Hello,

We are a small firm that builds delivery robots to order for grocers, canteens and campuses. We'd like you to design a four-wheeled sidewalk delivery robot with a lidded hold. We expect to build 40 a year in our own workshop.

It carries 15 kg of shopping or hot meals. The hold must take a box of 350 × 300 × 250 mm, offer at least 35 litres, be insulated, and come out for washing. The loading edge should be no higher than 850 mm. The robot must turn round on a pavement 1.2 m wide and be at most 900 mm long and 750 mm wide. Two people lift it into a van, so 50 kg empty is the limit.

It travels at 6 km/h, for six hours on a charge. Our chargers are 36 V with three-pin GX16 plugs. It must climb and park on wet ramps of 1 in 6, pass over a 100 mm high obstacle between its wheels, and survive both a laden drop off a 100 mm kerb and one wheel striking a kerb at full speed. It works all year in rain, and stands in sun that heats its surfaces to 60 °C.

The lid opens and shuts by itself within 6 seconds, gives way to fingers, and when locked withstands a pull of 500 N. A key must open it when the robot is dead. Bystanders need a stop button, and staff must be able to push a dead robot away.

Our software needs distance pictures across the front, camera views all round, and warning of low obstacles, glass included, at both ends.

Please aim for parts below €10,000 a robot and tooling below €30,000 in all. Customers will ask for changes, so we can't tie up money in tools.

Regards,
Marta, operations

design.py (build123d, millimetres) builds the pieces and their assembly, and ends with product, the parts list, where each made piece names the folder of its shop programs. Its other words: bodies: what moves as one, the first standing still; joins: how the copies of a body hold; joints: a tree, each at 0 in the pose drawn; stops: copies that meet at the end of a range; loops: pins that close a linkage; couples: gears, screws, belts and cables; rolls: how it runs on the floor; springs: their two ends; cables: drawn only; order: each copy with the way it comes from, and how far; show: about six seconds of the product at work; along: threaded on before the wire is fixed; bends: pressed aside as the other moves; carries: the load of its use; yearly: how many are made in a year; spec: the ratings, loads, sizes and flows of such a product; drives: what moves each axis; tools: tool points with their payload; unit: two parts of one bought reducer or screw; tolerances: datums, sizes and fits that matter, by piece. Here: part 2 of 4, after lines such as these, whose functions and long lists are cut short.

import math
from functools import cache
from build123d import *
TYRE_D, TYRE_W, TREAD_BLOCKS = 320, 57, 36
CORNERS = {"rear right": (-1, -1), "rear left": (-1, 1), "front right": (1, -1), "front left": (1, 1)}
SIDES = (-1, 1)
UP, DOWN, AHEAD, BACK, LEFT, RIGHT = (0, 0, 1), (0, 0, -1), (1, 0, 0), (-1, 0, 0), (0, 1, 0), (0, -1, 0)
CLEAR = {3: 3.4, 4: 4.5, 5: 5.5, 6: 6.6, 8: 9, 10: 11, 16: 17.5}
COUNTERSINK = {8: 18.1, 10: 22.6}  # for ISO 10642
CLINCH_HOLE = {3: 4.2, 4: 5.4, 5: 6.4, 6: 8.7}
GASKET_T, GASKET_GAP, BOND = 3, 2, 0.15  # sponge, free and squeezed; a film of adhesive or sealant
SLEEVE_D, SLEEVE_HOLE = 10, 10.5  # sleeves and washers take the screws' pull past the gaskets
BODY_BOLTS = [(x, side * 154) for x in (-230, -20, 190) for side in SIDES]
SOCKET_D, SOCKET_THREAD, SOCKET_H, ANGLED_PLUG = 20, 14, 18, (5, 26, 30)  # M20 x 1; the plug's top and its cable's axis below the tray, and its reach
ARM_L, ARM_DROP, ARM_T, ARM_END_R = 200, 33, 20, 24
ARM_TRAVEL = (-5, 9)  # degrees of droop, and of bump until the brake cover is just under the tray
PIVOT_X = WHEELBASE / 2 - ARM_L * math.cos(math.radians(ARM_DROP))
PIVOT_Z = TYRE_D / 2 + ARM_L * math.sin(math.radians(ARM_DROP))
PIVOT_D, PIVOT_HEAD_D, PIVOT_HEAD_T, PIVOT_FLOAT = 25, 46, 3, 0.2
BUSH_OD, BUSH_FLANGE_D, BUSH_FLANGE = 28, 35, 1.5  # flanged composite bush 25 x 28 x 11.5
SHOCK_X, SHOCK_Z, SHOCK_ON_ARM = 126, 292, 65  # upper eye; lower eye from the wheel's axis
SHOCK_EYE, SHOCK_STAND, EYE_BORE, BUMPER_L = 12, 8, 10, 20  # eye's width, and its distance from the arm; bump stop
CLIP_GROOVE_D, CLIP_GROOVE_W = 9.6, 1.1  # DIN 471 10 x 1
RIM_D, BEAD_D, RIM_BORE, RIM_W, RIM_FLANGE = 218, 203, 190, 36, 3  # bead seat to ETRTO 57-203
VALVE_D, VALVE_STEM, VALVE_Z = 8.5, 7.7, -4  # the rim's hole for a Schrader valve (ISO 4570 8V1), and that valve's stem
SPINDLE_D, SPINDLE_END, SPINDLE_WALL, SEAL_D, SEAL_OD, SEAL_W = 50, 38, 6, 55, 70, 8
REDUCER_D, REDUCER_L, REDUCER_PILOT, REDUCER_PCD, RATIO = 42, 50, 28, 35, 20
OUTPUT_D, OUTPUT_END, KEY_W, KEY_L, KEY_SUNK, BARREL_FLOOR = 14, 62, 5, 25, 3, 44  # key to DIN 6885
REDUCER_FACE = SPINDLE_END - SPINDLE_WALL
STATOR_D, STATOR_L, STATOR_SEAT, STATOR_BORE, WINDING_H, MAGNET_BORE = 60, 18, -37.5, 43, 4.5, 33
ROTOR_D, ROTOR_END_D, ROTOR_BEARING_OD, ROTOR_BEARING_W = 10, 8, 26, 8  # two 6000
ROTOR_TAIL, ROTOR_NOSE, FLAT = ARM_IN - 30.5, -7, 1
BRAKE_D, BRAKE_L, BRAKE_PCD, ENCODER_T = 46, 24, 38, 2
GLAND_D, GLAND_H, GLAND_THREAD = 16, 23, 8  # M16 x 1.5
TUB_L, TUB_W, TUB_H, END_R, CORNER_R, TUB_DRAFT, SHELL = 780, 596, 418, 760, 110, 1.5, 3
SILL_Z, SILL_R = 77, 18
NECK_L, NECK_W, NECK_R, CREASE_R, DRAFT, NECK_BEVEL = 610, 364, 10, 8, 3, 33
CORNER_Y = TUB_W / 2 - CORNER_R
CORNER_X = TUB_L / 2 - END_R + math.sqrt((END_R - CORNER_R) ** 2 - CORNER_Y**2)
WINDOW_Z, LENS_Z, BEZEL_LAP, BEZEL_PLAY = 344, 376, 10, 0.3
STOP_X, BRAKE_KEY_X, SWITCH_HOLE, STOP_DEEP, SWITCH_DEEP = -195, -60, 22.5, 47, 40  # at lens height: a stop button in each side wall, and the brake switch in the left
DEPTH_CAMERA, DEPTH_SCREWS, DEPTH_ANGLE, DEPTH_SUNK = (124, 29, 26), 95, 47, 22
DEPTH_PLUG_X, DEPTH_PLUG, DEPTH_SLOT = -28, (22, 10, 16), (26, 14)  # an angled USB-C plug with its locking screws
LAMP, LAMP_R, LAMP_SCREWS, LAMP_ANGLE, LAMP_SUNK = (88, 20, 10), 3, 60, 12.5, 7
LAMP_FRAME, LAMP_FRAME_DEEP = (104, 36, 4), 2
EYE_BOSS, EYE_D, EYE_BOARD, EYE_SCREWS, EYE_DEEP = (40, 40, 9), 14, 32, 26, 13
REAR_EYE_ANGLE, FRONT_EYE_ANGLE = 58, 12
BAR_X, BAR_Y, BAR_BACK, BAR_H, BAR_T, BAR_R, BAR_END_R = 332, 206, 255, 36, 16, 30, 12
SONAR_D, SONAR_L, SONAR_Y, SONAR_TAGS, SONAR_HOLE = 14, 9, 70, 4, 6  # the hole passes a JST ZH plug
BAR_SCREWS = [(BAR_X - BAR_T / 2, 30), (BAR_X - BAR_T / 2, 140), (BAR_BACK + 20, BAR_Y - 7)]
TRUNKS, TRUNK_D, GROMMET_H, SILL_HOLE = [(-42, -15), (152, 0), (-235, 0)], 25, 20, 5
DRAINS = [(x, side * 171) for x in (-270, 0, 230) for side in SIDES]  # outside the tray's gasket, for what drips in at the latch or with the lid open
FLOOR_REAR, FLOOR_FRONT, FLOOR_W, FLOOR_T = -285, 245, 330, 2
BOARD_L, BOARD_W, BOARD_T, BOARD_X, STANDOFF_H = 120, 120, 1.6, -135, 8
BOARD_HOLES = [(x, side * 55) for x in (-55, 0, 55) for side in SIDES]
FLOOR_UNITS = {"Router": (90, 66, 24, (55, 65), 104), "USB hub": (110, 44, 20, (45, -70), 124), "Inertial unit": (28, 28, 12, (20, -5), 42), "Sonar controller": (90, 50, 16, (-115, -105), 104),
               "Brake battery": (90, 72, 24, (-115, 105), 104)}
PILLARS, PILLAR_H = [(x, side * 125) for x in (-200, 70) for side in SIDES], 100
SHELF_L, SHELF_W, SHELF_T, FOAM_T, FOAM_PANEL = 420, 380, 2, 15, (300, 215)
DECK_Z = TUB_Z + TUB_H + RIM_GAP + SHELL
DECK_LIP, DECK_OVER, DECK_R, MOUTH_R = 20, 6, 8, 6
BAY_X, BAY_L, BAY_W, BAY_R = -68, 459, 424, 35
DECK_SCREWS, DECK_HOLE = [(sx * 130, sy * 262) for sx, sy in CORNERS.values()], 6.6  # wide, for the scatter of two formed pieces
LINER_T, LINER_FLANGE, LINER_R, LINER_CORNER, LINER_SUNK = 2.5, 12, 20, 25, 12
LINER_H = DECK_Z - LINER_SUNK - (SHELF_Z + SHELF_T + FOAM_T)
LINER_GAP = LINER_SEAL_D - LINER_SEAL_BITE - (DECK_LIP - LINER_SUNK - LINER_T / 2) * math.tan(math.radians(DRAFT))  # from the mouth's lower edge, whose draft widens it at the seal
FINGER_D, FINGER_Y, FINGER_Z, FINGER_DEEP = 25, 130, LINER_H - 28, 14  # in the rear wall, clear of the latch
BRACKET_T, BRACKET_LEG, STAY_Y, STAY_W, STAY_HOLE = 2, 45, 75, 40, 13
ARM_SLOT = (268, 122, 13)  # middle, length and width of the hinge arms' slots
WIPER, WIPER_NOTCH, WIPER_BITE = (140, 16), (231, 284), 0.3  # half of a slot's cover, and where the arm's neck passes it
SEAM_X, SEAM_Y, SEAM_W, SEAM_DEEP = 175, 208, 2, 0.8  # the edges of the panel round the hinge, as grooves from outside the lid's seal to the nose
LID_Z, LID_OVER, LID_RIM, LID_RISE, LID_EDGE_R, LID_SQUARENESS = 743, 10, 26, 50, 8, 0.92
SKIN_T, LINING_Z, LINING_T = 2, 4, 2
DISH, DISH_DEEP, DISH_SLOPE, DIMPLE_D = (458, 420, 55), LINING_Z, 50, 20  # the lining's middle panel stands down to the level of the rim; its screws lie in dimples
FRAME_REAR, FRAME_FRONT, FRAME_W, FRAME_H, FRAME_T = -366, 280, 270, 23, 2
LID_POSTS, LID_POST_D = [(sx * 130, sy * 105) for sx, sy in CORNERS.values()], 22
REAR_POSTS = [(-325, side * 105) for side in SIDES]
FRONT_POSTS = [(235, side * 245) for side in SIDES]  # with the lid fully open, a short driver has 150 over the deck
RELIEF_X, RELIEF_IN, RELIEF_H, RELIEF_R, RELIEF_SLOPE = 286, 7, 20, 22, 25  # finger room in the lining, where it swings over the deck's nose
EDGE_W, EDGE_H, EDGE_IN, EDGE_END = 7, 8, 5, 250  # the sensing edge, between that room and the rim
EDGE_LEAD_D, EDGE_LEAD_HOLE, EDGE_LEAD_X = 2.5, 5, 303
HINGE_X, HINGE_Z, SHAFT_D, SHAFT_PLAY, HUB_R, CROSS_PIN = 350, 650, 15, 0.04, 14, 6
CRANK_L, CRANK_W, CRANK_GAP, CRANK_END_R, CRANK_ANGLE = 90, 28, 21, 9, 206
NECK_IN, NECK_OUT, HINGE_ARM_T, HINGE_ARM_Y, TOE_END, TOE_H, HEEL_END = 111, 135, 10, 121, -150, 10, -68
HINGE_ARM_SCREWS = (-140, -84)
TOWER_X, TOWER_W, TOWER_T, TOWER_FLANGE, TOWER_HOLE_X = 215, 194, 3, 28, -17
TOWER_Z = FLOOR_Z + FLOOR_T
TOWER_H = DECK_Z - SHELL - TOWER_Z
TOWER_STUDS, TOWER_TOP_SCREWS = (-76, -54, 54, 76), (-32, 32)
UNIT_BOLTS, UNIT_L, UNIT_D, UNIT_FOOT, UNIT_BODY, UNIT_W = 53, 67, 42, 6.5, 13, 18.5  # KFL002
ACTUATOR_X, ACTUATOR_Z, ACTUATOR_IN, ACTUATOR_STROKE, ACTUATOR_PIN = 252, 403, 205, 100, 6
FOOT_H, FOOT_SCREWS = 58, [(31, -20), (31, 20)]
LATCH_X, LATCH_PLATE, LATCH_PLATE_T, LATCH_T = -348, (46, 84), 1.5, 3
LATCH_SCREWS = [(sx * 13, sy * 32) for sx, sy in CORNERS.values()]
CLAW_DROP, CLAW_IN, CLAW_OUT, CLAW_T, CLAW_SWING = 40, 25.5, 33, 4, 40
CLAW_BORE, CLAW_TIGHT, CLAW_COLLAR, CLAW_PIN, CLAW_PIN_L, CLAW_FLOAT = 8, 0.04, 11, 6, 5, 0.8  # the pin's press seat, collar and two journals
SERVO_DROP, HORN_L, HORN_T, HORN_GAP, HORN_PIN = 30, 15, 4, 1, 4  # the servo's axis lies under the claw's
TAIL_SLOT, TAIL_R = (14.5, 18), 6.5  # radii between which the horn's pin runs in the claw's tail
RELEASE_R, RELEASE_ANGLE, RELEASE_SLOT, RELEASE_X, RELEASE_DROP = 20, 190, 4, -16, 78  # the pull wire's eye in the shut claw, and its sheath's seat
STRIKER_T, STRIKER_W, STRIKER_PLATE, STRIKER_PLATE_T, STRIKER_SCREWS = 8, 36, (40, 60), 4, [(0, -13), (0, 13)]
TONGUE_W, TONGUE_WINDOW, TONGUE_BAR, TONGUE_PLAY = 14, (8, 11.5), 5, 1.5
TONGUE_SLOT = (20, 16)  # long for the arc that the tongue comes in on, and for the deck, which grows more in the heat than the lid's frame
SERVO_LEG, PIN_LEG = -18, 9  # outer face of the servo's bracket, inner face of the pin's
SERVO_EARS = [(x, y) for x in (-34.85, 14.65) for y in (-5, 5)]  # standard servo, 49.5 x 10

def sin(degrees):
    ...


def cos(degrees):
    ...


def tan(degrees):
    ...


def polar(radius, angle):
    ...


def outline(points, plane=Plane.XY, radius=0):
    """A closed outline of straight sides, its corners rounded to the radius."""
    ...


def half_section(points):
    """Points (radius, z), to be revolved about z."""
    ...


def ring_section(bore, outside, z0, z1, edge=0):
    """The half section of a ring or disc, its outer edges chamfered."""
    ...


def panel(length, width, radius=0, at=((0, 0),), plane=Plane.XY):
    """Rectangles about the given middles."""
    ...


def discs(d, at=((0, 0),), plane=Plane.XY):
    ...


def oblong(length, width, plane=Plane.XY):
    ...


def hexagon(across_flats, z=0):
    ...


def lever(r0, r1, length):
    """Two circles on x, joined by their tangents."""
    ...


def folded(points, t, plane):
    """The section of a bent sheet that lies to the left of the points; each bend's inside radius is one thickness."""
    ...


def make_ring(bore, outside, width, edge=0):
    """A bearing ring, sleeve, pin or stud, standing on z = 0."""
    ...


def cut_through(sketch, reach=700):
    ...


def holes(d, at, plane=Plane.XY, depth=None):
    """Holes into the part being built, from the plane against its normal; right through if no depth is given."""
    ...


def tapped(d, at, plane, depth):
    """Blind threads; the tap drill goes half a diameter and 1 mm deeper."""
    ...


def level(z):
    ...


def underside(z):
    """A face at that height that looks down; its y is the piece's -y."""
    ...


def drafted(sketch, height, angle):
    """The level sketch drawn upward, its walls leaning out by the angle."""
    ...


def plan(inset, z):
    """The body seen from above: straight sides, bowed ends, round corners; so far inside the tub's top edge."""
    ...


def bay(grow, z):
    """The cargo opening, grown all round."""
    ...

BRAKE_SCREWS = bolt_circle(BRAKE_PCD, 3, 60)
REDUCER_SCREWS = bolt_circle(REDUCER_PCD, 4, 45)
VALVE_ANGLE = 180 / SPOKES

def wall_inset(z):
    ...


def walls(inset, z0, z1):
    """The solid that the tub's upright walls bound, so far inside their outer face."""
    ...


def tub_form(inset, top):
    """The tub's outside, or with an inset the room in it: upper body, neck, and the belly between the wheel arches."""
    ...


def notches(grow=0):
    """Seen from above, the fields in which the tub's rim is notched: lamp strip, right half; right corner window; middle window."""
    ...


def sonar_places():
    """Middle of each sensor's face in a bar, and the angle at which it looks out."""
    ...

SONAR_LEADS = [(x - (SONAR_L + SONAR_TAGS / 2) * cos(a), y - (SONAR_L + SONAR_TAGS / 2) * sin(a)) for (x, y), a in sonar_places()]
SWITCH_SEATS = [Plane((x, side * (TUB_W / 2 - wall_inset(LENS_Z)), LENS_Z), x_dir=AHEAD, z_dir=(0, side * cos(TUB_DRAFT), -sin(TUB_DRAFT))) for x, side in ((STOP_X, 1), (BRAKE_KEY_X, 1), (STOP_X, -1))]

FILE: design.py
def all_round(points):
    return [(sx * x, sy * y) for sx, sy in CORNERS.values() for x, y in points]


def make_tub():
    with BuildPart() as tub:
        add(tub_form(0, TUB_H))
        add(tub_form(SHELL, TUB_H + 10), mode=Mode.SUBTRACT)
        for field in notches():
            for side in (field, field.mirror(Plane.XZ)):
                extrude(Pos(0, 0, WINDOW_Z) * side, TUB_H, dir=(0, 0, 1), mode=Mode.SUBTRACT)
        holes(SLEEVE_HOLE, BODY_BOLTS, level(SHELL + 1), SHELL + 1)
        holes(SILL_HOLE, DRAINS, level(SHELL + 1), SHELL + 1)
        holes(TRUNK_D, TRUNKS, level(SHELL + 1), SHELL + 1)
        holes(SILL_HOLE, all_round(BAR_SCREWS), level(SILL_Z + SHELL + 1), SHELL + 2)
        holes(SONAR_HOLE, all_round(SONAR_LEADS), level(SILL_Z + SHELL + 1), SHELL + 2)
        for seat in SWITCH_SEATS:
            holes(SWITCH_HOLE, [(0, 0)], seat.offset(1), SHELL + 2)
    return tub.part


def on_wall(centre, radius, angle, sunk=0):
    """A plane on the tub's outside at lens height: x level, y up, z looking out from the wall's centre of curvature."""
    x, y = polar(radius - wall_inset(LENS_Z) - sunk, angle)
    return Plane((centre[0] + x, centre[1] + y, LENS_Z), x_dir=(*polar(1, angle + 90), 0), z_dir=(*polar(1, angle), 0))


def lamp_seat(side):
    return on_wall((END_R - TUB_L / 2, 0), END_R, 180 - side * LAMP_ANGLE, LAMP_SUNK + LAMP[2])


def depth_seat(side):
    if side:
        return on_wall((CORNER_X, side * CORNER_Y), CORNER_R, side * DEPTH_ANGLE, DEPTH_SUNK + DEPTH_CAMERA[2])
    return on_wall((TUB_L / 2 - END_R, 0), END_R, 0, 4 + DEPTH_CAMERA[2])


def eye_seat(sx, side):
    if sx < 0:
        return on_wall((-CORNER_X, side * CORNER_Y), CORNER_R, 180 - side * REAR_EYE_ANGLE, EYE_DEEP)
    return on_wall((TUB_L / 2 - END_R, 0), END_R, side * FRONT_EYE_ANGLE, EYE_DEEP)


POCKET_BACK = 4
EYE_HOLES = [(-EYE_SCREWS / 2, -EYE_SCREWS / 2), (EYE_SCREWS / 2, EYE_SCREWS / 2)]


def lamp_outline(grow=0, plane=Plane.XY):
    return panel(LAMP[0] + 2 * grow, LAMP[1] + 2 * grow, LAMP_R + grow, plane=plane)


def depth_outline(grow=0, plane=Plane.XY):
    return oblong(DEPTH_CAMERA[0] + 2 * grow, DEPTH_CAMERA[1] + 2 * grow, plane)


def bezel(field, pocket=None, eye=None):
    """A black window, flush in its notch, with a lap that is bonded inside the tub. pocket: seat, outline, screws' pitch and thread, and the opening for the plug of a lamp or depth camera; eye: seat of a surround camera."""
    with BuildPart() as face:
        add(walls(0, WINDOW_Z + BEZEL_PLAY, TUB_H))
        extrude(notches(-BEZEL_PLAY)[field], TUB_H, mode=Mode.INTERSECT)
        add(walls(SHELL + 1, WINDOW_Z - 1, TUB_H + 1), mode=Mode.SUBTRACT)
    with BuildPart() as lap:
        extrude(notches(BEZEL_LAP)[field], TUB_H)
        add(walls(2 * SHELL - 0.5, WINDOW_Z - 2 * BEZEL_LAP, TUB_H + 1), mode=Mode.SUBTRACT)
        if pocket:
            seat, shape, pitch, thread, opening = pocket
            extrude(shape(3.5, seat.offset(-POCKET_BACK)), CORNER_R / 2)
            fillet(lap.edges(Select.NEW), 2)
        if eye:
            extrude(panel(EYE_BOARD + 2, EYE_BOARD + 2, 3, plane=eye), EYE_DEEP)
        add(walls(SHELL + 0.1, WINDOW_Z - BEZEL_LAP, TUB_H), mode=Mode.INTERSECT)
    with BuildPart() as window:
        add([face.part, lap.part])
        if pocket:
            extrude(shape(0.5, seat), CORNER_R / 2, mode=Mode.SUBTRACT)
            fillet(window.edges(Select.NEW).filter_by(lambda e: seat.to_local_coords(e.center()).Z > 1 and abs((e % 0.5).dot(seat.z_dir)) < 0.99), 1)
            holes(CLEAR[thread], [(side * pitch / 2, 0) for side in SIDES], seat, POCKET_BACK)
            extrude(seat * opening, POCKET_BACK, dir=-seat.z_dir, mode=Mode.SUBTRACT)
        if eye:
            extrude(panel(*EYE_BOSS, plane=eye.offset(EYE_DEEP - 4)), 6)
            fillet(window.faces().sort_by_distance(eye.offset(EYE_DEEP + 2).origin)[0].edges(), 1)
            holes(EYE_D + 0.6, [(0, 0)], eye.offset(EYE_DEEP + 2), EYE_DEEP + 2)
            holes(2.3, EYE_HOLES, eye.offset(9), 9)
    return window.part


def make_right_lamp_bezel():
    with BuildPart() as frame:
        extrude(panel(*LAMP_FRAME, plane=lamp_seat(-1)), CORNER_R / 2)
        add(walls(LAMP_FRAME_DEEP, WINDOW_Z, TUB_H), mode=Mode.SUBTRACT)
    with BuildPart() as window:
        add(bezel(0, (lamp_seat(-1), lamp_outline, LAMP_SCREWS, 3, discs(12)), eye_seat(-1, -1)))
        add(frame.part, mode=Mode.SUBTRACT)
    return window.part


def depth_pocket(side):
    return depth_seat(side), depth_outline, DEPTH_SCREWS, 4, panel(*DEPTH_SLOT, 3, [(DEPTH_PLUG_X, 0)])


def make_right_corner_bezel():
    return bezel(1, depth_pocket(-1), eye_seat(1, -1))


def make_middle_bezel():
    return bezel(2, depth_pocket(0))


def make_left_lamp_bezel():
    with BuildPart() as window:
        add(make_right_lamp_bezel())
        mirror(about=Plane.XZ, mode=Mode.REPLACE)
    return window.part


def make_left_corner_bezel():
    with BuildPart() as window:
        add(make_right_corner_bezel())
        mirror(about=Plane.XZ, mode=Mode.REPLACE)
    return window.part


def sonar_seat(k):
    (x, y), angle = sonar_places()[k]
    return Plane((x, y, 0), x_dir=(0, 0, 1), z_dir=(*polar(1, angle), 0))


def bar_plan(start):
    with BuildSketch() as sketch:
        RectangleRounded(2 * BAR_X, 2 * BAR_Y, BAR_R)
        RectangleRounded(2 * (BAR_X - BAR_T), 2 * (BAR_Y - BAR_T), BAR_R - BAR_T, mode=Mode.SUBTRACT)
        with Locations((start, 0.2)):
            Rectangle(BAR_X, BAR_X, align=Align.MIN, mode=Mode.INTERSECT)
    return sketch.sketch


def make_bar_gasket():
    with BuildPart() as gasket:
        extrude(bar_plan(BAR_BACK + BAR_END_R), GASKET_T / 2, both=True)
        holes(SONAR_HOLE, SONAR_LEADS)
        holes(SLEEVE_D, BAR_SCREWS)
    return gasket.part


def make_sensor_bar():
    """A quarter of the black bars under the tub; alike above and below z = 0, so that it is turned over for the other side."""
    with BuildPart() as bar:
        extrude(bar_plan(BAR_BACK), BAR_H / 2, both=True)
        fillet(bar.faces().sort_by(Axis.X)[0].edges().filter_by(Axis.Y), BAR_END_R)
        for k in range(2):
            holes(SONAR_D + 0.3, [(0, 0)], sonar_seat(k).offset(1), SONAR_L + 1)
            holes(SONAR_D - 4, [(0, 0)], sonar_seat(k), SONAR_L + SONAR_TAGS + 1)  # room for the tags and the lead
        holes(SONAR_HOLE, SONAR_LEADS)  # potted with the sensors
        holes(3.4, BAR_SCREWS)
    return bar.part


@cache
def deck_form(inset, low):
    """The deck's outside, or with an inset its underside, carried on down to low."""
    below = DECK_LIP + low
    with BuildPart() as form:
        add(drafted(plan(inset - DECK_OVER + below * tan(DRAFT), low), -low - inset, -DRAFT))
        fillet(form.edges().group_by(Axis.Z)[-1], DECK_R - inset)
        add(Pos(BAY_X, 0, 0) * drafted(bay(inset + (below - 1) * tan(DRAFT), low - 1), 2 - low, DRAFT), mode=Mode.SUBTRACT)
        fillet(form.faces().sort_by(Axis.Z)[-1].inner_wires()[0].edges(), MOUTH_R - inset)
    return form.part


def deck_openings():
    x, length, width = ARM_SLOT
    return [panel(length, width, 4, [(x, side * HINGE_ARM_Y) for side in SIDES]), panel(20, 22, 4, [(LATCH_X, 0)])]


STAY_R = END_R - (2 * SHELL - 0.5) - STAY_W**2 / 8 / END_R  # a flat leg on the lamp bezel's hollow back
STAY_ANGLE = math.degrees(math.asin(STAY_Y / STAY_R))


def stay_place(side, inward=0):
    x, y = polar(STAY_R - inward, 180 - side * STAY_ANGLE)
    return END_R - TUB_L / 2 + x, y


DECK_FIXINGS = DECK_SCREWS + [stay_place(side, STAY_HOLE) for side in SIDES] + [(TOWER_X + TOWER_HOLE_X, y) for y in TOWER_TOP_SCREWS]
DECK_HOLES = {DECK_HOLE: DECK_FIXINGS, CLEAR[4]: [(LATCH_X + x, y) for x, y in LATCH_SCREWS]}


def make_deck():
    with BuildPart() as deck:
        add(deck_form(0, -DECK_LIP))
        add(deck_form(SHELL, -DECK_LIP - 10), mode=Mode.SUBTRACT)
        for opening in deck_openings():
            cut_through(opening)
        for d, places in DECK_HOLES.items():
            holes(d, places)
        with BuildSketch():
            with Locations(*[((SEAM_X + TUB_L / 2) / 2, side * SEAM_Y) for side in SIDES]):
                SlotCenterToCenter(TUB_L / 2 - SEAM_X, SEAM_W)
        extrude(amount=-SEAM_DEEP, mode=Mode.SUBTRACT)
    return deck.part


def make_arm_wiper():
    """Half the cover of a hinge arm's slot; the halves meet at y = 0."""
    (length, width), (x0, x1) = WIPER, WIPER_NOTCH
    with BuildPart() as wiper:
        extrude(panel(length, 2 * width, 5, [(ARM_SLOT[0], 0)]), GASKET_T / 2, both=True)
        split(bisect_by=Plane.XZ, keep=Keep.BOTTOM)
        cut_through(panel(x1 - x0, HINGE_ARM_T - 2 * WIPER_BITE, 0.5, [((x0 + x1) / 2, 0)]))
    return wiper.part


BRACKET_HOLE = TUB_W / 2 - SHELL - abs(DECK_SCREWS[0][1])


def wall_bracket(hole, width):
    """Bonded to the tub's wall, which leans; the top corner is the origin and y points inward."""
    with BuildPart() as bracket:
        extrude(folded([(hole + 10, 0), (0, 0), (BRACKET_LEG * tan(TUB_DRAFT), -BRACKET_LEG)], BRACKET_T, Plane.YZ), width / 2, both=True)
        holes(CLINCH_HOLE[5], [(0, hole)])
    return bracket.part


def make_deck_bracket():
    return wall_bracket(BRACKET_HOLE, 60)


def make_latch_stay():
    """Holds the deck down beside the latch."""
    return wall_bracket(STAY_HOLE, STAY_W)


def liner_grow(z):
    """How far the liner's inside lies beyond the deck's opening, z above its own underside."""
    return (z - LINER_H) * tan(DRAFT) - LINER_FLANGE - LINER_GAP


@cache
def liner_form(out):
    """The room in the liner, or grown by its wall the liner's outside, with a slab over the flange."""
    floor, brim = LINER_T - out, LINER_H - out
    grow = liner_grow(floor) + out
    with BuildPart() as form:
        add(drafted(panel(BAY_L + 2 * grow, BAY_W + 2 * grow, BAY_R + LINER_CORNER + grow, plane=level(floor)), brim - floor, DRAFT))
        fillet(form.edges().group_by(Axis.Z)[0], LINER_R + out)
        extrude(bay(LINER_FLANGE, brim), 10)
        fillet(min(form.faces().filter_by(Plane.XY).filter_by(lambda f: f.inner_wires()), key=lambda f: f.area).inner_wires()[0].edges(), MOUTH_R - out)
    return form.part


FINGER_SEATS = [Plane((-BAY_L / 2 - liner_grow(FINGER_Z), side * FINGER_Y, FINGER_Z), z_dir=(cos(DRAFT), 0, sin(DRAFT))) for side in SIDES]


def make_liner():
    """It lifts out through the deck with its foam and seal, by two finger cups: for cleaning, and to reach boards, hinge and body bolts."""
    with BuildPart() as liner:
        add(liner_form(LINER_T))
        add(liner_form(0), mode=Mode.SUBTRACT)
        extrude(bay(-LINER_GAP, 0), LINER_H, mode=Mode.INTERSECT)
        for seat in FINGER_SEATS:
            holes(FINGER_D, [(0, 0)], seat.offset(1), LINER_T + 2)
    return liner.part


def make_wall_foam():
    with BuildPart() as foam:
        extrude(panel(*FOAM_PANEL, 5), FOAM_T)
    return foam.part


def make_floor_foam():
    with BuildPart() as foam:
        extrude(panel(SHELF_L, SHELF_W, 25), FOAM_T)
        holes(14, [(x - BAY_X, y) for x, y in PILLARS])
    return foam.part


def make_shelf():
    with BuildPart() as shelf:
        extrude(panel(SHELF_L, SHELF_W, 25), SHELF_T)
        holes(CLEAR[5], [(x - BAY_X, y) for x, y in PILLARS])
        holes(70, [(x, y) for x in (-170, -85, 0, 85, 170) for y in (-45, 45)] + [(x, y) for x in (-50, 50) for y in (-140, 140)])
    return shelf.part


def unit_ears(name):
    *_, (x, y), pitch = FLOOR_UNITS[name]
    return [(x + side * pitch / 2, y) for side in SIDES]


FLOOR_STANDOFFS = [(BOARD_X + x, y) for x, y in BOARD_HOLES] + [ear for name in FLOOR_UNITS for ear in unit_ears(name)]
FLOOR_STUDS = PILLARS + [(TOWER_X + TOWER_HOLE_X, y) for y in TOWER_STUDS]


def make_floor_plate():
    with BuildPart() as plate:
        extrude(panel(FLOOR_FRONT - FLOOR_REAR, FLOOR_W, 10, [((FLOOR_FRONT + FLOOR_REAR) / 2, 0)]), FLOOR_T)
        cut_through(panel(80, 60, 15, [FLOOR_UNITS[name][3] for name in ("Brake battery", "Sonar controller")]))
        cut_through(panel(50, 80, 15, [(-243, side * 65) for side in SIDES]))
        cut_through(panel(80, 60, 15, [(BOARD_X, 0)]) + panel(55, 100, 15, [(145, side * 85) for side in SIDES]))
        holes(CLEAR[6], BODY_BOLTS)
        holes(TRUNK_D, TRUNKS)
        holes(CLINCH_HOLE[3], FLOOR_STANDOFFS)
        holes(5, FLOOR_STUDS)
    return plate.part


def make_control_board():
    with BuildPart() as board:
        extrude(panel(BOARD_L, BOARD_W), BOARD_T)
        holes(3.2, BOARD_HOLES)
    return board.part


# ======== Lid

DOME_A, DOME_B = TUB_L / 2 + LID_OVER + 4, TUB_W / 2 + LID_OVER


def dome_height(uu, vv):
    """The lid's top, from the squares of a point's shares of its half length and half width."""
    return LID_RIM + LID_RISE * (1 - uu - vv + LID_SQUARENESS * uu * vv)


@cache
def lid_form(inset, low):
    span = 1.1
    squares = (span**2, -(span**2), span**2)
    dome = Face.make_bezier_surface([[(span * DOME_A * (i - 1), span * DOME_B * (j - 1), dome_height(squares[i], squares[j]) - inset) for j in range(3)] for i in range(3)])
    with BuildPart() as form:
        add(drafted(plan(inset - LID_OVER + low * tan(DRAFT), low), 2 * (LID_RIM + LID_RISE), -DRAFT))
        split(bisect_by=dome, keep=Keep.BOTTOM)
        fillet(form.faces().sort_by(Axis.Z)[-1].edges(), LID_EDGE_R - inset)
    return form.part


def make_lid_skin():
    with BuildPart() as skin:
        add(lid_form(0, 0))
        add(lid_form(SKIN_T, -10), mode=Mode.SUBTRACT)
    return skin.part


def ahead_of(x, sketch, radius=0):
    """What lies of a level sketch beyond x, its two new corners rounded to the radius."""
    z = sketch.vertices()[0].Z
    with BuildSketch(level(z)) as front:
        add(Pos(0, 0, -z) * sketch)
        split(bisect_by=Plane.YZ.offset(x))
        if radius:
            fillet(front.vertices().group_by(Axis.X)[0], radius)
    return front.sketch


def finger_room(inset):
    """The hollow that keeps the lining a finger's 25 mm from the deck's nose."""
    foot, spread = LINING_Z + LINING_T - inset, inset * tan(45 - RELIEF_SLOPE / 2)
    with BuildPart() as room:
        add(drafted(ahead_of(RELIEF_X + spread, plan(RELIEF_IN + spread, foot), RELIEF_R - spread), RELIEF_H, -RELIEF_SLOPE))
        fillet(room.edges().group_by(Axis.Z)[-1], 5 - inset)
    return room.part


@cache
def lining_form(inset, low):
    """The lining's top, or with an inset its underside, carried on down to low."""
    top, spread = LINING_Z + LINING_T - inset, inset * tan(DISH_SLOPE / 2)
    length, width, radius = DISH
    floor, grow = top - DISH_DEEP, spread - DISH_DEEP * tan(DISH_SLOPE)
    with BuildPart() as dish:
        add(drafted(panel(length + 2 * grow, width + 2 * grow, radius + grow, [(BAY_X, 0)], level(floor)), DISH_DEEP, DISH_SLOPE))
        with Locations(*[(x, y, floor) for x, y in LID_POSTS]):
            Cone(DIMPLE_D / 2 - grow, DIMPLE_D / 2 - spread, DISH_DEEP, align=(Align.CENTER, Align.CENTER, Align.MIN), mode=Mode.SUBTRACT)
    with BuildPart() as form:
        add(drafted(plan(inset + SKIN_T + 0.5 - LID_OVER + low * tan(DRAFT), low), top - low, -DRAFT))
        fillet(form.edges().group_by(Axis.Z)[-1], 5 - inset)
        add(dish.part, mode=Mode.SUBTRACT)
        fillet(form.edges().filter_by(lambda e: abs(e.center().Z - floor) < 0.01), 5 + inset)
        fillet([edge for face in form.faces().group_by(Axis.Z)[-1] for edge in (face.inner_wires() or [face.outer_wire()])[0].edges()], 5 - inset)
        add(finger_room(inset))
        fillet(form.edges().filter_by(lambda e: abs(e.center().Z - top) < 0.01 and finger_room(inset).distance_to(e @ 0.5) < 0.01), 3 + inset)
    return form.part


HINGE_ARM_HOLES = [(HINGE_X + x, side * HINGE_ARM_Y) for side in SIDES for x in HINGE_ARM_SCREWS]
STRIKER_HOLES = [(LATCH_X + x, y) for x, y in STRIKER_SCREWS]
EDGE_LEAD_HOLES = [(EDGE_END + 6, TUB_W / 2 - EDGE_IN + EDGE_W / 2), (EDGE_LEAD_X, HINGE_ARM_Y)]


def make_lid_lining():
    with BuildPart() as lining:
        add(lining_form(0, 0))
        add(lining_form(LINING_T, -10), mode=Mode.SUBTRACT)
        holes(CLEAR[5], HINGE_ARM_HOLES)
        holes(CLEAR[4], STRIKER_HOLES + LID_POSTS + REAR_POSTS + FRONT_POSTS)
        holes(EDGE_LEAD_HOLE, EDGE_LEAD_HOLES)
    return lining.part


def make_lid_frame():
    """A channel from the hinge arms to the striker, with a flange across that end for the latch's pull."""
    y, start = FRAME_W / 2, FRAME_REAR + 4 * FRAME_T
    with BuildPart() as frame:
        extrude(folded([(-y, FRAME_H), (-y, 0), (y, 0), (y, FRAME_H)], FRAME_T, Plane.YZ.offset(start)), FRAME_FRONT - start, dir=(1, 0, 0))
        extrude(folded([(FRAME_REAR, FRAME_H), (FRAME_REAR, 0), (start + 2, 0)], FRAME_T, Plane.XZ), y - 4 * FRAME_T, both=True)
        cut_through(panel(160, 170, 30, [(x, 0) for x in (-215, -25, 165)]))
        holes(CLEAR[5], HINGE_ARM_HOLES)
        holes(CLEAR[4], STRIKER_HOLES + LID_POSTS + REAR_POSTS)
    return frame.part


FRAME_Z = LINING_Z + LINING_T + BOND
POST_FOOT = FRAME_Z + FRAME_T


def post_foot(y):
    """A post stands on the frame, or beside that on the lining."""
    return POST_FOOT if abs(y) < FRAME_W / 2 else LINING_Z + LINING_T


def dome_under(x, y):
    """The lid skin's underside at a place: its height above a post's foot, and its fall along x and y."""
    uu, vv = (x / DOME_A) ** 2, (y / DOME_B) ** 2
    return dome_height(uu, vv) - SKIN_T - post_foot(y), 2 * LID_RISE * x / DOME_A**2 * (1 - LID_SQUARENESS * vv), 2 * LID_RISE * y / DOME_B**2 * (1 - LID_SQUARENESS * uu)


def post_under(place):
    """Its top falls toward +x, as the dome does."""
    height, *fall = dome_under(*place)
    with BuildPart() as post:
        extrude(discs(LID_POST_D), height + 5)
        split(bisect_by=Plane((0, 0, height - 0.1), z_dir=(math.hypot(*fall), 0, 1)), keep=Keep.BOTTOM)
        holes(3.4, [(0, 0)], underside(0), 18)
    return post.part


def make_lid_post():
    return post_under(LID_POSTS[0])


def make_rear_lid_post():
    return post_under(REAR_POSTS[0])


def make_front_lid_post():
    return post_under(FRONT_POSTS[0])


# ======== Hinge

SHAFT_L = 2 * HINGE_ARM_Y + HINGE_ARM_T + 4
ARM_TOP = LID_Z + LINING_Z - HINGE_Z


def make_hinge_shaft():
    with BuildPart() as shaft:
        revolve(ring_section(0, SHAFT_D - SHAFT_PLAY, -SHAFT_L / 2, SHAFT_L / 2, 0.8), Axis.Z)
        holes(CROSS_PIN, [(0, z) for z in (-HINGE_ARM_Y, 0, HINGE_ARM_Y)], Plane.XZ)
    return shaft.part


def crank_fork():
    return panel(60, CRANK_GAP, 5.5, [(CRANK_L - 10, 0)], Plane.XZ)


def make_crank():
    with BuildPart() as crank:
        extrude(lever(HUB_R, CRANK_END_R, CRANK_L), CRANK_W / 2, both=True)
        cut_through(crank_fork())
        holes(SHAFT_D, [(0, 0)])
        holes(ACTUATOR_PIN + 0.1, [(CRANK_L, 0)])
        holes(CROSS_PIN, [(0, 0)], Plane.XZ)
    return crank.part


def make_hinge_arm():
    """A swan neck about the hinge's axis, drawn with the lid shut: y is up."""
    leg, tail = HUB_R - 2, CRANK_ANGLE - 180
    with BuildPart() as arm:
        with BuildSketch() as shape:
            Circle(NECK_OUT)
            Circle(NECK_IN, mode=Mode.SUBTRACT)
            heel = Vector(polar(leg, CRANK_ANGLE + 90))
            add(outline([heel, (HEEL_END, 0), (HEEL_END, ARM_TOP), (-2 * NECK_OUT, ARM_TOP), heel + Vector(polar(2 * NECK_OUT, CRANK_ANGLE))]), mode=Mode.INTERSECT)
            Rectangle(NECK_IN + 5, 2 * leg, rotation=tail, align=(Align.MAX, Align.CENTER))
            Circle(HUB_R)
            with Locations((TOE_END, ARM_TOP)):
                Rectangle(-TOE_END - 75, TOE_H, align=(Align.MIN, Align.MAX))
            fillet([shape.vertices().sort_by_distance(p)[0] for p in (polar(NECK_OUT, CRANK_ANGLE + 5), polar(NECK_IN, CRANK_ANGLE - 6), (-103, ARM_TOP - TOE_H))], 12)
        extrude(amount=HINGE_ARM_T / 2, both=True)
        holes(SHAFT_D, [(0, 0)])
        holes(CROSS_PIN, [(0, 0)], Plane((*polar(HUB_R, CRANK_ANGLE + 90), 0), z_dir=(*polar(1, CRANK_ANGLE + 90), 0)), 2 * HUB_R)
        top = Plane((0, ARM_TOP, 0), x_dir=(1, 0, 0), z_dir=(0, 1, 0))
        holes(5, [(HINGE_ARM_SCREWS[0], 0)], top, TOE_H)
        tapped(5, [(HINGE_ARM_SCREWS[1], 0)], top, 10)
    return arm.part


TOWER_SHAFT = (HINGE_X - TOWER_X, HINGE_Z - TOWER_Z)
TOWER_UNIT_HOLES = [(TOWER_SHAFT[0], TOWER_SHAFT[1] + side * UNIT_BOLTS / 2) for side in SIDES]
TOWER_FOOT_HOLES = [(side * y, ACTUATOR_Z - TOWER_Z + z) for side in SIDES for y, z in FOOT_SCREWS]

def make_hinge_tower():
    """A bulkhead between floor plate and deck, whose two cheeks reach forward to the hinge shaft."""
    y, t, (x, z) = TOWER_W / 2, TOWER_T, TOWER_SHAFT
    with BuildPart() as tower:
        extrude(folded([(x + 18, y), (0, y), (0, -y), (x + 18, -y)], t, Plane.XY), TOWER_H, dir=(0, 0, 1))
        extrude(outline([(-1, 10), (24, 10), (24, z - 170), (x + 16, z - 40), (x + 16, z + 40), (24, TOWER_H - 25), (-1, TOWER_H - 25)], Plane.XZ), y, both=True, mode=Mode.INTERSECT)
        extrude(folded([(-TOWER_FLANGE, 0), (t, 0), (t, 30)], t, Plane.XZ), TOWER_STUDS[-1] + 10, both=True)
        extrude(folded([(t, TOWER_H - 30), (t, TOWER_H), (-TOWER_FLANGE, TOWER_H)], t, Plane.XZ), TOWER_TOP_SCREWS[-1] + 12, both=True)
        cut_through(panel(40, SHAFT_D + 3, 5, [(x + 12, z)], Plane.XZ))  # the shaft comes in from the front
        cut_through(outline([(26, z - 125), (x - 32, z - 35), (x - 32, z + 15), (26, z + 25)], Plane.XZ, 10))
        cut_through(panel(130, 100, 20, [(0, 195), (0, 320)], Plane.YZ))
        holes(30, [(side * 62, 45) for side in SIDES], Plane.YZ)
        holes(CLINCH_HOLE[6], TOWER_UNIT_HOLES, Plane.XZ)
        holes(CLINCH_HOLE[5], TOWER_FOOT_HOLES, Plane.YZ)
        holes(CLEAR[5], [(TOWER_HOLE_X, y) for y in TOWER_STUDS], level(t), t)
        holes(CLINCH_HOLE[5], [(TOWER_HOLE_X, y) for y in TOWER_TOP_SCREWS], level(TOWER_H), t)
    return tower.part


FOOT_REACH = ACTUATOR_X - TOWER_X - TOWER_T


def make_actuator_foot():
    """Its back is x = 0, its inner cheek y = 11."""
    y, z = CRANK_W / 2 - TOWER_T, FOOT_H / 2
    with BuildPart() as foot:
        extrude(folded([(0, 40), (0, y), (FOOT_REACH + 10, y)], TOWER_T, Plane.XY), z, both=True)
        extrude(outline([(-1, -z), (13, -z), (16, -11), (FOOT_REACH + 10, -9), (FOOT_REACH + 10, 9), (16, 11), (13, z), (-1, z)], Plane.XZ), 50, both=True, mode=Mode.INTERSECT)
        holes(ACTUATOR_PIN + 0.2, [(FOOT_REACH, 0)], Plane.XZ)
        holes(CLEAR[5], FOOT_SCREWS, Plane.YZ)
    return foot.part


# ======== Latch; the brackets' origin is under the deck, over the claw's axis

CLAW_Z = SHELL - CLAW_DROP
SERVO_Z = CLAW_Z - SERVO_DROP
RELEASE_SEAT = (RELEASE_X, 0, CLAW_Z - RELEASE_DROP)
TAIL_ANGLE = 270 - CLAW_SWING / 2
HORN_SWING = 2 * math.degrees(math.asin(SERVO_DROP / HORN_L * sin(CLAW_SWING / 2))) - CLAW_SWING
CLAW_PIN_HOLE = CLAW_PIN + 0.2


def make_latch_plate():
    with BuildPart() as plate:
        extrude(panel(*LATCH_PLATE, 8), LATCH_PLATE_T)
        cut_through(panel(*TONGUE_SLOT, 1))
        holes(CLEAR[4], LATCH_SCREWS)
    return plate.part


def make_servo_bracket():
    with BuildPart() as bracket:
        y, z = SERVO_LEG + LATCH_T, RELEASE_SEAT[2] + LATCH_T
        extrude(folded([(7, z), (y, z), (y, 0), (-LATCH_PLATE[1] / 2, 0)], LATCH_T, Plane.YZ), 21, both=True)
        holes(3, [RELEASE_SEAT[:2]], level(z), LATCH_T)  # for the pull cable's ferrule
        cut_through(panel(20.6, 41, 0.5, [(0, SERVO_Z - 10.1)], Plane.XZ))  # standard servo's case, 40.4 x 20
        holes(3, [(y, SERVO_Z + x) for x, y in SERVO_EARS], Plane.XZ)
        holes(CLAW_PIN_HOLE, [(0, CLAW_Z)], Plane.XZ)
        holes(CLINCH_HOLE[4], [p for p in LATCH_SCREWS if p[1] < 0])
    return bracket.part


def make_claw_bracket():
    with BuildPart() as bracket:
        extrude(folded([(LATCH_PLATE[1] / 2, 0), (PIN_LEG, 0), (PIN_LEG, CLAW_Z - 10)], LATCH_T, Plane.YZ), 21, both=True)
        holes(CLAW_PIN_HOLE, [(0, CLAW_Z)], Plane.XZ)
        holes(CLINCH_HOLE[4], [p for p in LATCH_SCREWS if p[1] > 0])
    return bracket.part


def make_claw():
    """Drawn shut, y up: the finger lies round the axis, so that a pull on the lid doesn't turn it.

    The servo's pin runs in the tail's slot, and takes none of that pull. The release wire's eye lies at the end of the curved slot, which slides past it when the servo opens the claw.
    """
    tip, nose, root, back = 73, 80, 111, 140
    lobe = RELEASE_R + RELEASE_SLOT / 2 + CLAW_T
    with BuildPart() as claw:
        with BuildSketch() as shape:
            with BuildLine():
                ThreePointArc(polar(CLAW_OUT, back), polar(CLAW_OUT, root), polar(CLAW_OUT, nose))
                Polyline(polar(CLAW_OUT, nose), polar(CLAW_IN + 3, tip), polar(CLAW_IN, nose))
                ThreePointArc(polar(CLAW_IN, nose), polar(CLAW_IN, 90), polar(CLAW_IN, root))
                Polyline(polar(CLAW_IN, root), (0, 0), polar(TAIL_SLOT[1], TAIL_ANGLE), polar(lobe, RELEASE_ANGLE + 16))
                ThreePointArc(polar(lobe, RELEASE_ANGLE + 16), polar(lobe, RELEASE_ANGLE), polar(lobe, back + 20))
                Line(polar(lobe, back + 20), polar(CLAW_OUT, back))
            make_face()
            add(lever(11, TAIL_R, TAIL_SLOT[1]), rotation=TAIL_ANGLE)
            fillet([shape.vertices().sort_by_distance(p)[0] for p in (polar(CLAW_IN, root), polar(lobe, RELEASE_ANGLE + 16))], 2)
            with Locations(polar(sum(TAIL_SLOT) / 2, TAIL_ANGLE)):
                SlotCenterToCenter(TAIL_SLOT[1] - TAIL_SLOT[0], HORN_PIN + 0.3, rotation=TAIL_ANGLE, mode=Mode.SUBTRACT)
            with BuildLine(mode=Mode.PRIVATE) as arc:
                CenterArc((0, 0), RELEASE_R, RELEASE_ANGLE - CLAW_SWING - 4, CLAW_SWING + 4)
            SlotArc(arc.wire(), RELEASE_SLOT, mode=Mode.SUBTRACT)
        extrude(amount=CLAW_T / 2, both=True)
        holes(CLAW_BORE, [(0, 0)])
    return claw.part


def claw_journal(shoulder):
    """From its tip to its shoulder."""
    r, out = CLAW_PIN / 2, math.copysign(1, shoulder)
    return [(r - 0.5, shoulder + out * CLAW_PIN_L), (r, shoulder + out * (CLAW_PIN_L - 0.5)), (r, shoulder)]


SEAT_R, SERVO_SHOULDER, COLLAR_SHOULDER = (CLAW_BORE + CLAW_TIGHT) / 2, -SERVO_LEG - LATCH_T - CLAW_FLOAT / 2, CLAW_FLOAT / 2 - PIN_LEG
CLAW_SEAT = [*claw_journal(SERVO_SHOULDER), (SEAT_R - 0.12, SERVO_SHOULDER), (SEAT_R - 0.12, CLAW_T / 2 + 1), (SEAT_R, CLAW_T / 2), (SEAT_R, -CLAW_T / 2), (CLAW_COLLAR / 2, -CLAW_T / 2)]


def make_claw_pin():
    """Pressed into the claw up to its collar; it turns in both brackets, between which its shoulders hold it."""
    with BuildPart() as pin:
        revolve(half_section([(0, SERVO_SHOULDER + CLAW_PIN_L), *CLAW_SEAT, (CLAW_COLLAR / 2, COLLAR_SHOULDER), *claw_journal(COLLAR_SHOULDER)[::-1], (0, COLLAR_SHOULDER - CLAW_PIN_L)]), Axis.Z)
    return pin.part


STRIKER_TOP = LID_Z + LINING_Z - STRIKER_PLATE_T
STRIKER_HEAD = STRIKER_TOP - DECK_Z - LATCH_PLATE_T - 0.1
STRIKER_L = STRIKER_TOP - (DECK_Z - CLAW_DROP + CLAW_IN - TONGUE_PLAY - TONGUE_BAR)


def make_striker():
    """A T, hanging from z = 0. Its shoulders stop the lid on the latch plate, which sets the window at the claw's height."""
    y, w = TONGUE_W / 2, STRIKER_W / 2
    half = [(w, 0), (w, -STRIKER_HEAD), (y, -STRIKER_HEAD), (y, 3 - STRIKER_L), (y - 2, -STRIKER_L)]
    with BuildPart() as striker:
        extrude(outline([*half, *[(-u, z) for u, z in half[::-1]]], Plane.YZ), STRIKER_T / 2, both=True)
        cut_through(panel(*TONGUE_WINDOW, 0.5, [(0, TONGUE_BAR + TONGUE_WINDOW[1] / 2 - STRIKER_L)], Plane.YZ))
        holes(4, STRIKER_SCREWS)  # M4 right through
    return striker.part


def make_striker_plate():
    with BuildPart() as plate:
        extrude(panel(*STRIKER_PLATE, 6), STRIKER_PLATE_T)
        holes(CLEAR[4], STRIKER_SCREWS)
    return plate.part


# ======== Standard parts

CAP_HEAD = {3: (5.5, 2.5), 4: (7, 3), 5: (8.5, 4), 6: (10, 5)}  # ISO 4762: head, key
BUTTON_HEAD = {3: (5.7, 1.65, 2), 4: (7.6, 2.2, 2.5), 5: (9.5, 2.75, 3), 6: (10.5, 3.3, 4)}  # ISO 7380: head, height, key


def shank(d, length):
    return [(0, -length), (d / 2 - 0.5, -length), (d / 2, 0.5 - length), (d / 2, 0)]


@cache
def make_cap_screw(d, length):
    head, key = CAP_HEAD[d]
    with BuildPart() as screw:
        revolve(half_section([*shank(d, length), (head / 2, 0), (head / 2, 0.9 * d), (0.45 * head, d), (0, d)]), Axis.Z)
        extrude(hexagon(key, d), -0.55 * d, mode=Mode.SUBTRACT)
    return screw.part


@cache
def make_button_screw(d, length):
    head, high, key = BUTTON_HEAD[d]
    with BuildPart() as screw:
        revolve(half_section([*shank(d, length), (head / 2, 0), (head / 2, 0.15 * high), (0.41 * head, 0.62 * high), (0.65 * key, high), (0, high)]), Axis.Z)
        extrude(hexagon(key, high), -0.65 * high, mode=Mode.SUBTRACT)
    return screw.part


def make_countersunk_screw(d, length):
    """ISO 10642; z = 0 is the face of the work, which its head lies just under."""
    head, key = 2.24 * d, {8: 5, 10: 6}[d]
    top = (head - COUNTERSINK[d]) / 2
    with BuildPart() as screw:
        revolve(half_section([*shank(d, length - top)[:3], (d / 2, top - (head - d) / 2), (head / 2, top), (0, top)]), Axis.Z)
        extrude(hexagon(key), -0.4 * d, mode=Mode.SUBTRACT)
    return screw.part


@cache
def make_tapping_screw(d, length):
    head, high = 1.9 * d, 0.8 * d
    with BuildPart() as screw:
        revolve(half_section([(0, -length), (0.1 * d, -length), (d / 2, 0.8 * d - length), (d / 2, 0), (head / 2, 0), (head / 2, 0.6 * high), (0.33 * head, high), (0, high)]), Axis.Z)
        for size in ((d, 0.2 * d), (0.2 * d, d)):
            extrude(panel(*size, plane=level(high)), -high / 2, mode=Mode.SUBTRACT)
    return screw.part


@cache
def make_nut(d, flats, high, collar=0):
    with BuildPart() as nut:
        extrude(hexagon(flats), high)
        if collar:
            extrude(discs(flats - 0.5, plane=level(high)), collar)
        holes(d, [(0, 0)])
    return nut.part


@cache
def make_clinch_nut(d):
    outside, high = {4: (7.9, 2), 5: (8.7, 2), 6: (11, 4)}[d]
    with BuildPart() as nut:
        revolve(half_section([(d / 2, -0.9), (CLINCH_HOLE[d] / 2, -0.9), (CLINCH_HOLE[d] / 2, 0), (outside / 2, 0), (outside / 2, high), (d / 2, high)]), Axis.Z)
    return nut.part


def make_circlip(groove, outside, t, gap):
    with BuildPart() as clip:
        revolve(ring_section(groove, outside, 0, t), Axis.Z)
        cut_through(panel(gap, outside, at=[(0, -outside / 2)]))
    return clip.part


@cache
def make_shaft_circlip():
    """DIN 471 10 x 1."""
    inner, lug, back, hole, wide, gap = CLIP_GROOVE_D / 2, 3.3, 1.8, 1.5, 3, 2.4
    across = (gap + wide) / 2
    with BuildPart() as clip:
        with BuildSketch() as flat:
            with Locations((0, 0.2 * back)):
                Circle(inner + 0.8 * back)
            with Locations(*[(side * across, -0.6 * inner) for side in SIDES]):
                Rectangle(wide, inner + lug, align=(Align.CENTER, Align.MAX))
            Circle(inner + lug, mode=Mode.INTERSECT)
            Circle(inner, mode=Mode.SUBTRACT)
            Rectangle(gap, inner + 2 * lug, align=(Align.CENTER, Align.MAX), mode=Mode.SUBTRACT)
            fillet(flat.vertices(), 0.15 * back)
        extrude(amount=1)
        holes(hole, [(side * across, -math.sqrt((inner + lug - hole) ** 2 - across**2)) for side in SIDES])
    return clip.part


def make_spring_pin():
    """ISO 8752 6 x 28."""
    length, wall = 2 * HUB_R, 1.2
    with BuildPart() as pin:
        with Locations((0, 0, -length / 2)):
            Cylinder(CROSS_PIN / 2, length)
            chamfer(pin.edges().filter_by(GeomType.CIRCLE), 1.3, wall / 2)
        holes(CROSS_PIN - 2 * wall, [(0, 0)])
        cut_through(panel(0.12 * CROSS_PIN, CROSS_PIN, at=[(0, -CROSS_PIN / 2)]))
    return pin.part


def make_flanged_bush():
    r, body = BUSH_OD / 2, 10
    with BuildPart() as bush:
        revolve(half_section([(PIVOT_D / 2, -body), (r - 0.3, -body), (r, 0.6 - body), (r, 0), (BUSH_FLANGE_D / 2, 0), (BUSH_FLANGE_D / 2, BUSH_FLANGE), (PIVOT_D / 2, BUSH_FLANGE)]), Axis.Z)
    return bush.part


def make_shaft_seal():
    """DIN 3760 AS: the dust lip is at z = 0, and grease fills the room between it and the sprung lip."""
    r, out = SEAL_D / 2, SEAL_OD / 2
    with BuildPart() as seal:
        revolve(half_section([(r, 0), (out, 0), (out, SEAL_W), (out - 1.8, SEAL_W), (out - 1.8, 1.8), (r + 2.4, 1.8), (r + 2.4, 6.5), (r + 0.8, 6.5), (r, 5.2), (r, 4.6), (r + 1, 2), (r, 0.5)]), Axis.Z)
    return seal.part


def make_clevis_pin():
    r, grip = ACTUATOR_PIN / 2 - 0.02, CRANK_W + 0.3
    with BuildPart() as pin:
        revolve(half_section([*shank(2 * r, grip + 3), (5, 0), (5, 2), (0, 2)]), Axis.Z)
        revolve(ring_section(5, 7, -grip - 0.75, -grip), Axis.Z, mode=Mode.SUBTRACT)
    return pin.part


def make_horn_screw():
    """A shoulder screw with an M3 thread; its shoulder seats on z = 0."""
    r, length = HORN_PIN / 2, CLAW_T + 2 * HORN_GAP
    with BuildPart() as screw:
        revolve(half_section([*shank(3, 7), (r, 0), (r, length), (3.5, length), (3.5, length + 2.7), (3.2, length + 3), (0, length + 3)]), Axis.Z)
        extrude(hexagon(2, length + 3), -2, mode=Mode.SUBTRACT)
    return screw.part


def make_gland():
    r = GLAND_D / 2
    with BuildPart() as gland:
        revolve(half_section([(0, -GLAND_THREAD), (r, -GLAND_THREAD), (r, 15), (9.2, 15), (8.8, 20), (6.5, GLAND_H), (0, GLAND_H)]), Axis.Z)
        extrude(hexagon(19), 5.5)
        extrude(hexagon(19, 7), 8)
        holes(9, [(0, 0)])
    return gland.part


def make_drive_socket():
    """Its flange lies on z = 0, inside the tray; the contacts look down."""
    r = SOCKET_D / 2
    with BuildPart() as socket:
        revolve(half_section([(0, -SOCKET_THREAD), (r, -SOCKET_THREAD), (r, 3), (r - 1, 3), (r - 1, SOCKET_H), (0, SOCKET_H)]), Axis.Z)
        extrude(hexagon(24), 3)
        holes(SOCKET_D - 4, [(0, 0)], underside(-SOCKET_THREAD), 9)
    return socket.part


def make_drive_plug():
    """Angled, with a coupling nut whose top is z = 0; the cable leaves along x."""
    top, axis, reach = ANGLED_PLUG
    z = top - axis
    with BuildPart() as plug:
        revolve(half_section([(0, z - 10), (8, z - 10), (10, z - 8), (10, -11), (12.5, -11), (12.5, 0), (0, 0)]), Axis.Z)
        extrude(discs(18, plane=Plane((0, 0, z), z_dir=AHEAD)), reach - 8)
        extrude(discs(13, plane=Plane((0, 0, z), z_dir=AHEAD)), reach)
        holes(SOCKET_D, [(0, 0)], level(0), 7)
    return plug.part


def make_grommet():
    """Its sleeve stands above any water on the tub's floor, and is tied round the cables."""
    r, t = TRUNK_D / 2, SHELL + FLOOR_T
    with BuildPart() as grommet:
        revolve(half_section([(r - 2.5, -t - 2), (r + 1, -t - 2), (r + 2, -t), (r, -t), (r, 0), (r + 3, 0), (r + 2, 2), (r - 0.5, 3), (r - 1, GROMMET_H), (r - 2.5, GROMMET_H)]), Axis.Z)
    return grommet.part


def make_finger_cup():
    r = FINGER_D / 2
    with BuildPart() as cup:
        revolve(half_section([(0, -FINGER_DEEP), (r - 2, -FINGER_DEEP), (r - 1, -LINER_T - 2), (r + 1, -LINER_T), (r, -LINER_T), (r, 0), (r + 2.5, 0), (r + 1.5, 1.5), (r - 1.5, 1.5), (r - 3.5, 1.5 - FINGER_DEEP), (0, 1.5 - FINGER_DEEP)]), Axis.Z)
    return cup.part


def make_key():
    with BuildPart() as key:
        extrude(oblong(KEY_L, KEY_W), KEY_W)
    return key.part


# ======== Bought units of the drive


def make_tyre():
    """With its inner tube and bent valve."""
    r, flange, z, half = TYRE_D / 2, RIM_D / 2, RIM_W / 2 - RIM_FLANGE, TYRE_W / 2
    middle = r - half
    with BuildPart() as tyre:
        with BuildSketch(Plane.XZ):
            with Locations((middle, 0)):
                Circle(half)
            with Locations((flange, 0)):
                Rectangle(20, TYRE_W, align=(Align.MAX, Align.CENTER), mode=Mode.SUBTRACT)
                Rectangle(flange - BEAD_D / 2, 2 * z, align=(Align.MAX, Align.CENTER))
            with Locations((middle - 1.5, 0)):
                Circle(half - 5, mode=Mode.SUBTRACT)
            with Locations(*[(r, side * 5) for side in SIDES]):
                Rectangle(6, 2, mode=Mode.SUBTRACT)
        revolve(axis=Axis.Z)
        grooves = [Rot(0, 0, (k + side / 4) * 360 / TREAD_BLOCKS) * Pos(middle, 0, 0) * Rot(0, -side * 46, 0) * Pos(half, 0, 0) * Rot(side * 25, 0, 0) for k in range(TREAD_BLOCKS) for side in SIDES]
        with Locations(*grooves):
            Box(7, 6, 30, mode=Mode.SUBTRACT)
        valve = Plane((0, 0, VALVE_Z), x_dir=(*polar(1, VALVE_ANGLE), 0), z_dir=(*polar(1, VALVE_ANGLE - 90), 0))
        with BuildLine(valve) as stem:
            FilletPolyline((BEAD_D / 2 + 1, 0), (BEAD_D / 2 - 18, 0), (BEAD_D / 2 - 24, 24), radius=7)
        sweep(discs(VALVE_STEM, plane=Plane(stem.line @ 0, z_dir=stem.line % 0)), stem.line)
    return tyre.part


def make_stator():
    """The lamination stack; its seat is z = 0, the leads leave at +z."""
    with BuildPart() as stack:
        revolve(ring_section(STATOR_BORE, STATOR_D, 0, STATOR_L), Axis.Z)
        with PolarLocations(STATOR_BORE / 2, 18):
            Box(2.4, 1.2, 3 * STATOR_L, mode=Mode.SUBTRACT)
    return stack.part


def make_windings():
    with BuildPart() as windings:
        for z in (-WINDING_H, STATOR_L):
            revolve(ring_section(STATOR_BORE + 2.6, STATOR_D - 3.6, z, z + WINDING_H, 1.3), Axis.Z)
        with Locations((0, 0, -WINDING_H), (0, 0, STATOR_L + WINDING_H)), PolarLocations(25.5, 18, 10):
            Box(8, 0.9, 1.5 * WINDING_H, mode=Mode.SUBTRACT)
    return windings.part


def make_rotor():
    with BuildPart() as rotor:
        revolve(ring_section(MAGNET_BORE, STATOR_BORE - 1.2, -2, STATOR_L + 2), Axis.Z)
        with PolarLocations(STATOR_BORE / 2 - 0.6, 20):
            Box(4.8, 0.5, 3 * STATOR_L, mode=Mode.SUBTRACT)
    return rotor.part


def flatted_bore(z):
    """Fits the rotor shaft's ends."""
    with BuildSketch(level(z)) as sketch:
        Circle(ROTOR_END_D / 2 + 0.01)
        with Locations((ROTOR_END_D / 2 + 0.02, 0)):
            Rectangle(2 * FLAT, ROTOR_END_D, mode=Mode.SUBTRACT)
    return sketch.sketch


def make_reducer_case():
    """Its mounting face is z = 0, the output points to +z."""
    r = REDUCER_D / 2
    with BuildPart() as case:
        revolve(half_section([(10, -REDUCER_L), (r - 0.5, -REDUCER_L), (r, 0.5 - REDUCER_L), (r, 0), (REDUCER_PILOT / 2 - 0.02, 0), (REDUCER_PILOT / 2 - 0.02, 2), (8, 2), (8, -12), (17, -12), (17, -36), (10, -36)]), Axis.Z)
        holes(4, REDUCER_SCREWS, level(0), 9)
    return case.part


def make_reducer_input():
    with BuildPart() as sun:
        revolve(half_section([(0, 1 - REDUCER_L), (9.97, 1 - REDUCER_L), (9.97, -35.9), (12, -35.9), (12, -27), (0, -27)]), Axis.Z)
        extrude(flatted_bore(-REDUCER_L), 12, mode=Mode.SUBTRACT)
    return sun.part


KEY_Z = OUTPUT_END - 0.5 - KEY_L / 2


def key_seat(z):
    return Plane((OUTPUT_D / 2 - KEY_SUNK, 0, z), x_dir=(0, 0, 1), z_dir=(1, 0, 0))


def make_reducer_output():
    end, r = OUTPUT_END - REDUCER_FACE, OUTPUT_D / 2 - 0.01
    with BuildPart() as carrier:
        revolve(half_section([(0, -26.9), (16.5, -26.9), (16.5, -12.1), (7.97, -12.1), (7.97, 2), (r, 2), (r, end - 0.4), (r - 0.4, end), (0, end)]), Axis.Z)
        extrude(oblong(KEY_L, KEY_W, key_seat(KEY_Z - REDUCER_FACE)), KEY_W, mode=Mode.SUBTRACT)
    return carrier.part


def make_brake_body():
    with BuildPart() as brake:
        revolve(half_section([(10.5, 0), (BRAKE_D / 2, 0), (BRAKE_D / 2, BRAKE_L), (5, BRAKE_L), (5, 14.1), (7.2, 14.1), (7.2, 9.1), (16.5, 9.1), (16.5, 4.4), (10.5, 4.4)]), Axis.Z)
        holes(CLEAR[3], BRAKE_SCREWS)
    return brake.part


def make_brake_disc():
    with BuildPart() as disc:
        revolve(half_section([(0, 4.5), (16, 4.5), (16, 9), (7, 9), (7, 14), (0, 14)]), Axis.Z)
        cut_through(flatted_bore(0))
    return disc.part


def make_encoder():
    with BuildPart() as encoder:
        revolve(half_section([(8, 0), (BRAKE_D / 2, 0), (BRAKE_D / 2, ENCODER_T), (10, ENCODER_T), (10, 9), (0, 9), (0, 7), (8, 7)]), Axis.Z)
        holes(CLEAR[3], BRAKE_SCREWS)
    return encoder.part


def make_encoder_magnet():
    with BuildPart() as magnet:
        revolve(ring_section(0, 15, 0.5, 6.5), Axis.Z)
        cut_through(flatted_bore(0))
    return magnet.part


def shock_foot(bump=0):
    """The lower eye of a front shock absorber, (x, z), with the arm raised by so many degrees."""
    return PIVOT_X + (ARM_L - SHOCK_ON_ARM) * cos(ARM_DROP - bump), PIVOT_Z - (ARM_L - SHOCK_ON_ARM) * sin(ARM_DROP - bump)


def shock_length(bump=0):
    return math.dist((SHOCK_X, SHOCK_Z), shock_foot(bump))


SPRING_SEAT, PISTON_Z, SHOCK_BODY_L = 16, 46, 62


def shock_eye(z):
    extrude(discs(20, [(0, z)], Plane.XZ), SHOCK_EYE / 2 - 0.15, both=True)
    holes(EYE_BORE, [(0, z)], Plane.XZ)


def make_shock_body():
    """From the upper eye along +z; the piston's room ends the arm's travel both ways, in bump only once the bump stop is squeezed by 28%."""
    out, full = (PISTON_Z + shock_length(bump) - shock_length() for bump in ARM_TRAVEL)
    with BuildPart() as body:
        revolve(half_section([(0, 6), (5, 6), (5, 12), (13, 12), (13, SPRING_SEAT), (8, SPRING_SEAT), (8, SHOCK_BODY_L), (3.03, SHOCK_BODY_L), (3.03, out + 4), (6, out + 4), (6, full), (0, full)]), Axis.Z)
        shock_eye(0)
    return body.part


def make_shock_rod():
    end = shock_length()
    with BuildPart() as rod:
        revolve(half_section([(0, PISTON_Z), (5.97, PISTON_Z), (5.97, PISTON_Z + 4), (3, PISTON_Z + 4), (3, end - SPRING_SEAT), (13, end - SPRING_SEAT), (13, end - 12), (5, end - 12), (5, end - 6), (0, end - 6)]), Axis.Z)
        shock_eye(end)
    return rod.part


def make_shock_bumper():
    """Solid polyurethane on the rod, against the spring's seat at z = 0. It is met at 2.3 times a laden rear corner's weight."""
    return make_ring(6, 14, BUMPER_L, 1.5)


def make_shock_spring():
    """The room that the coil fills: wire 4.5, five and a quarter working turns, and a flat helper coil that keeps it seated in droop; 10 longer when free."""
    return make_ring(17, 26, shock_length() - 2 * SPRING_SEAT)
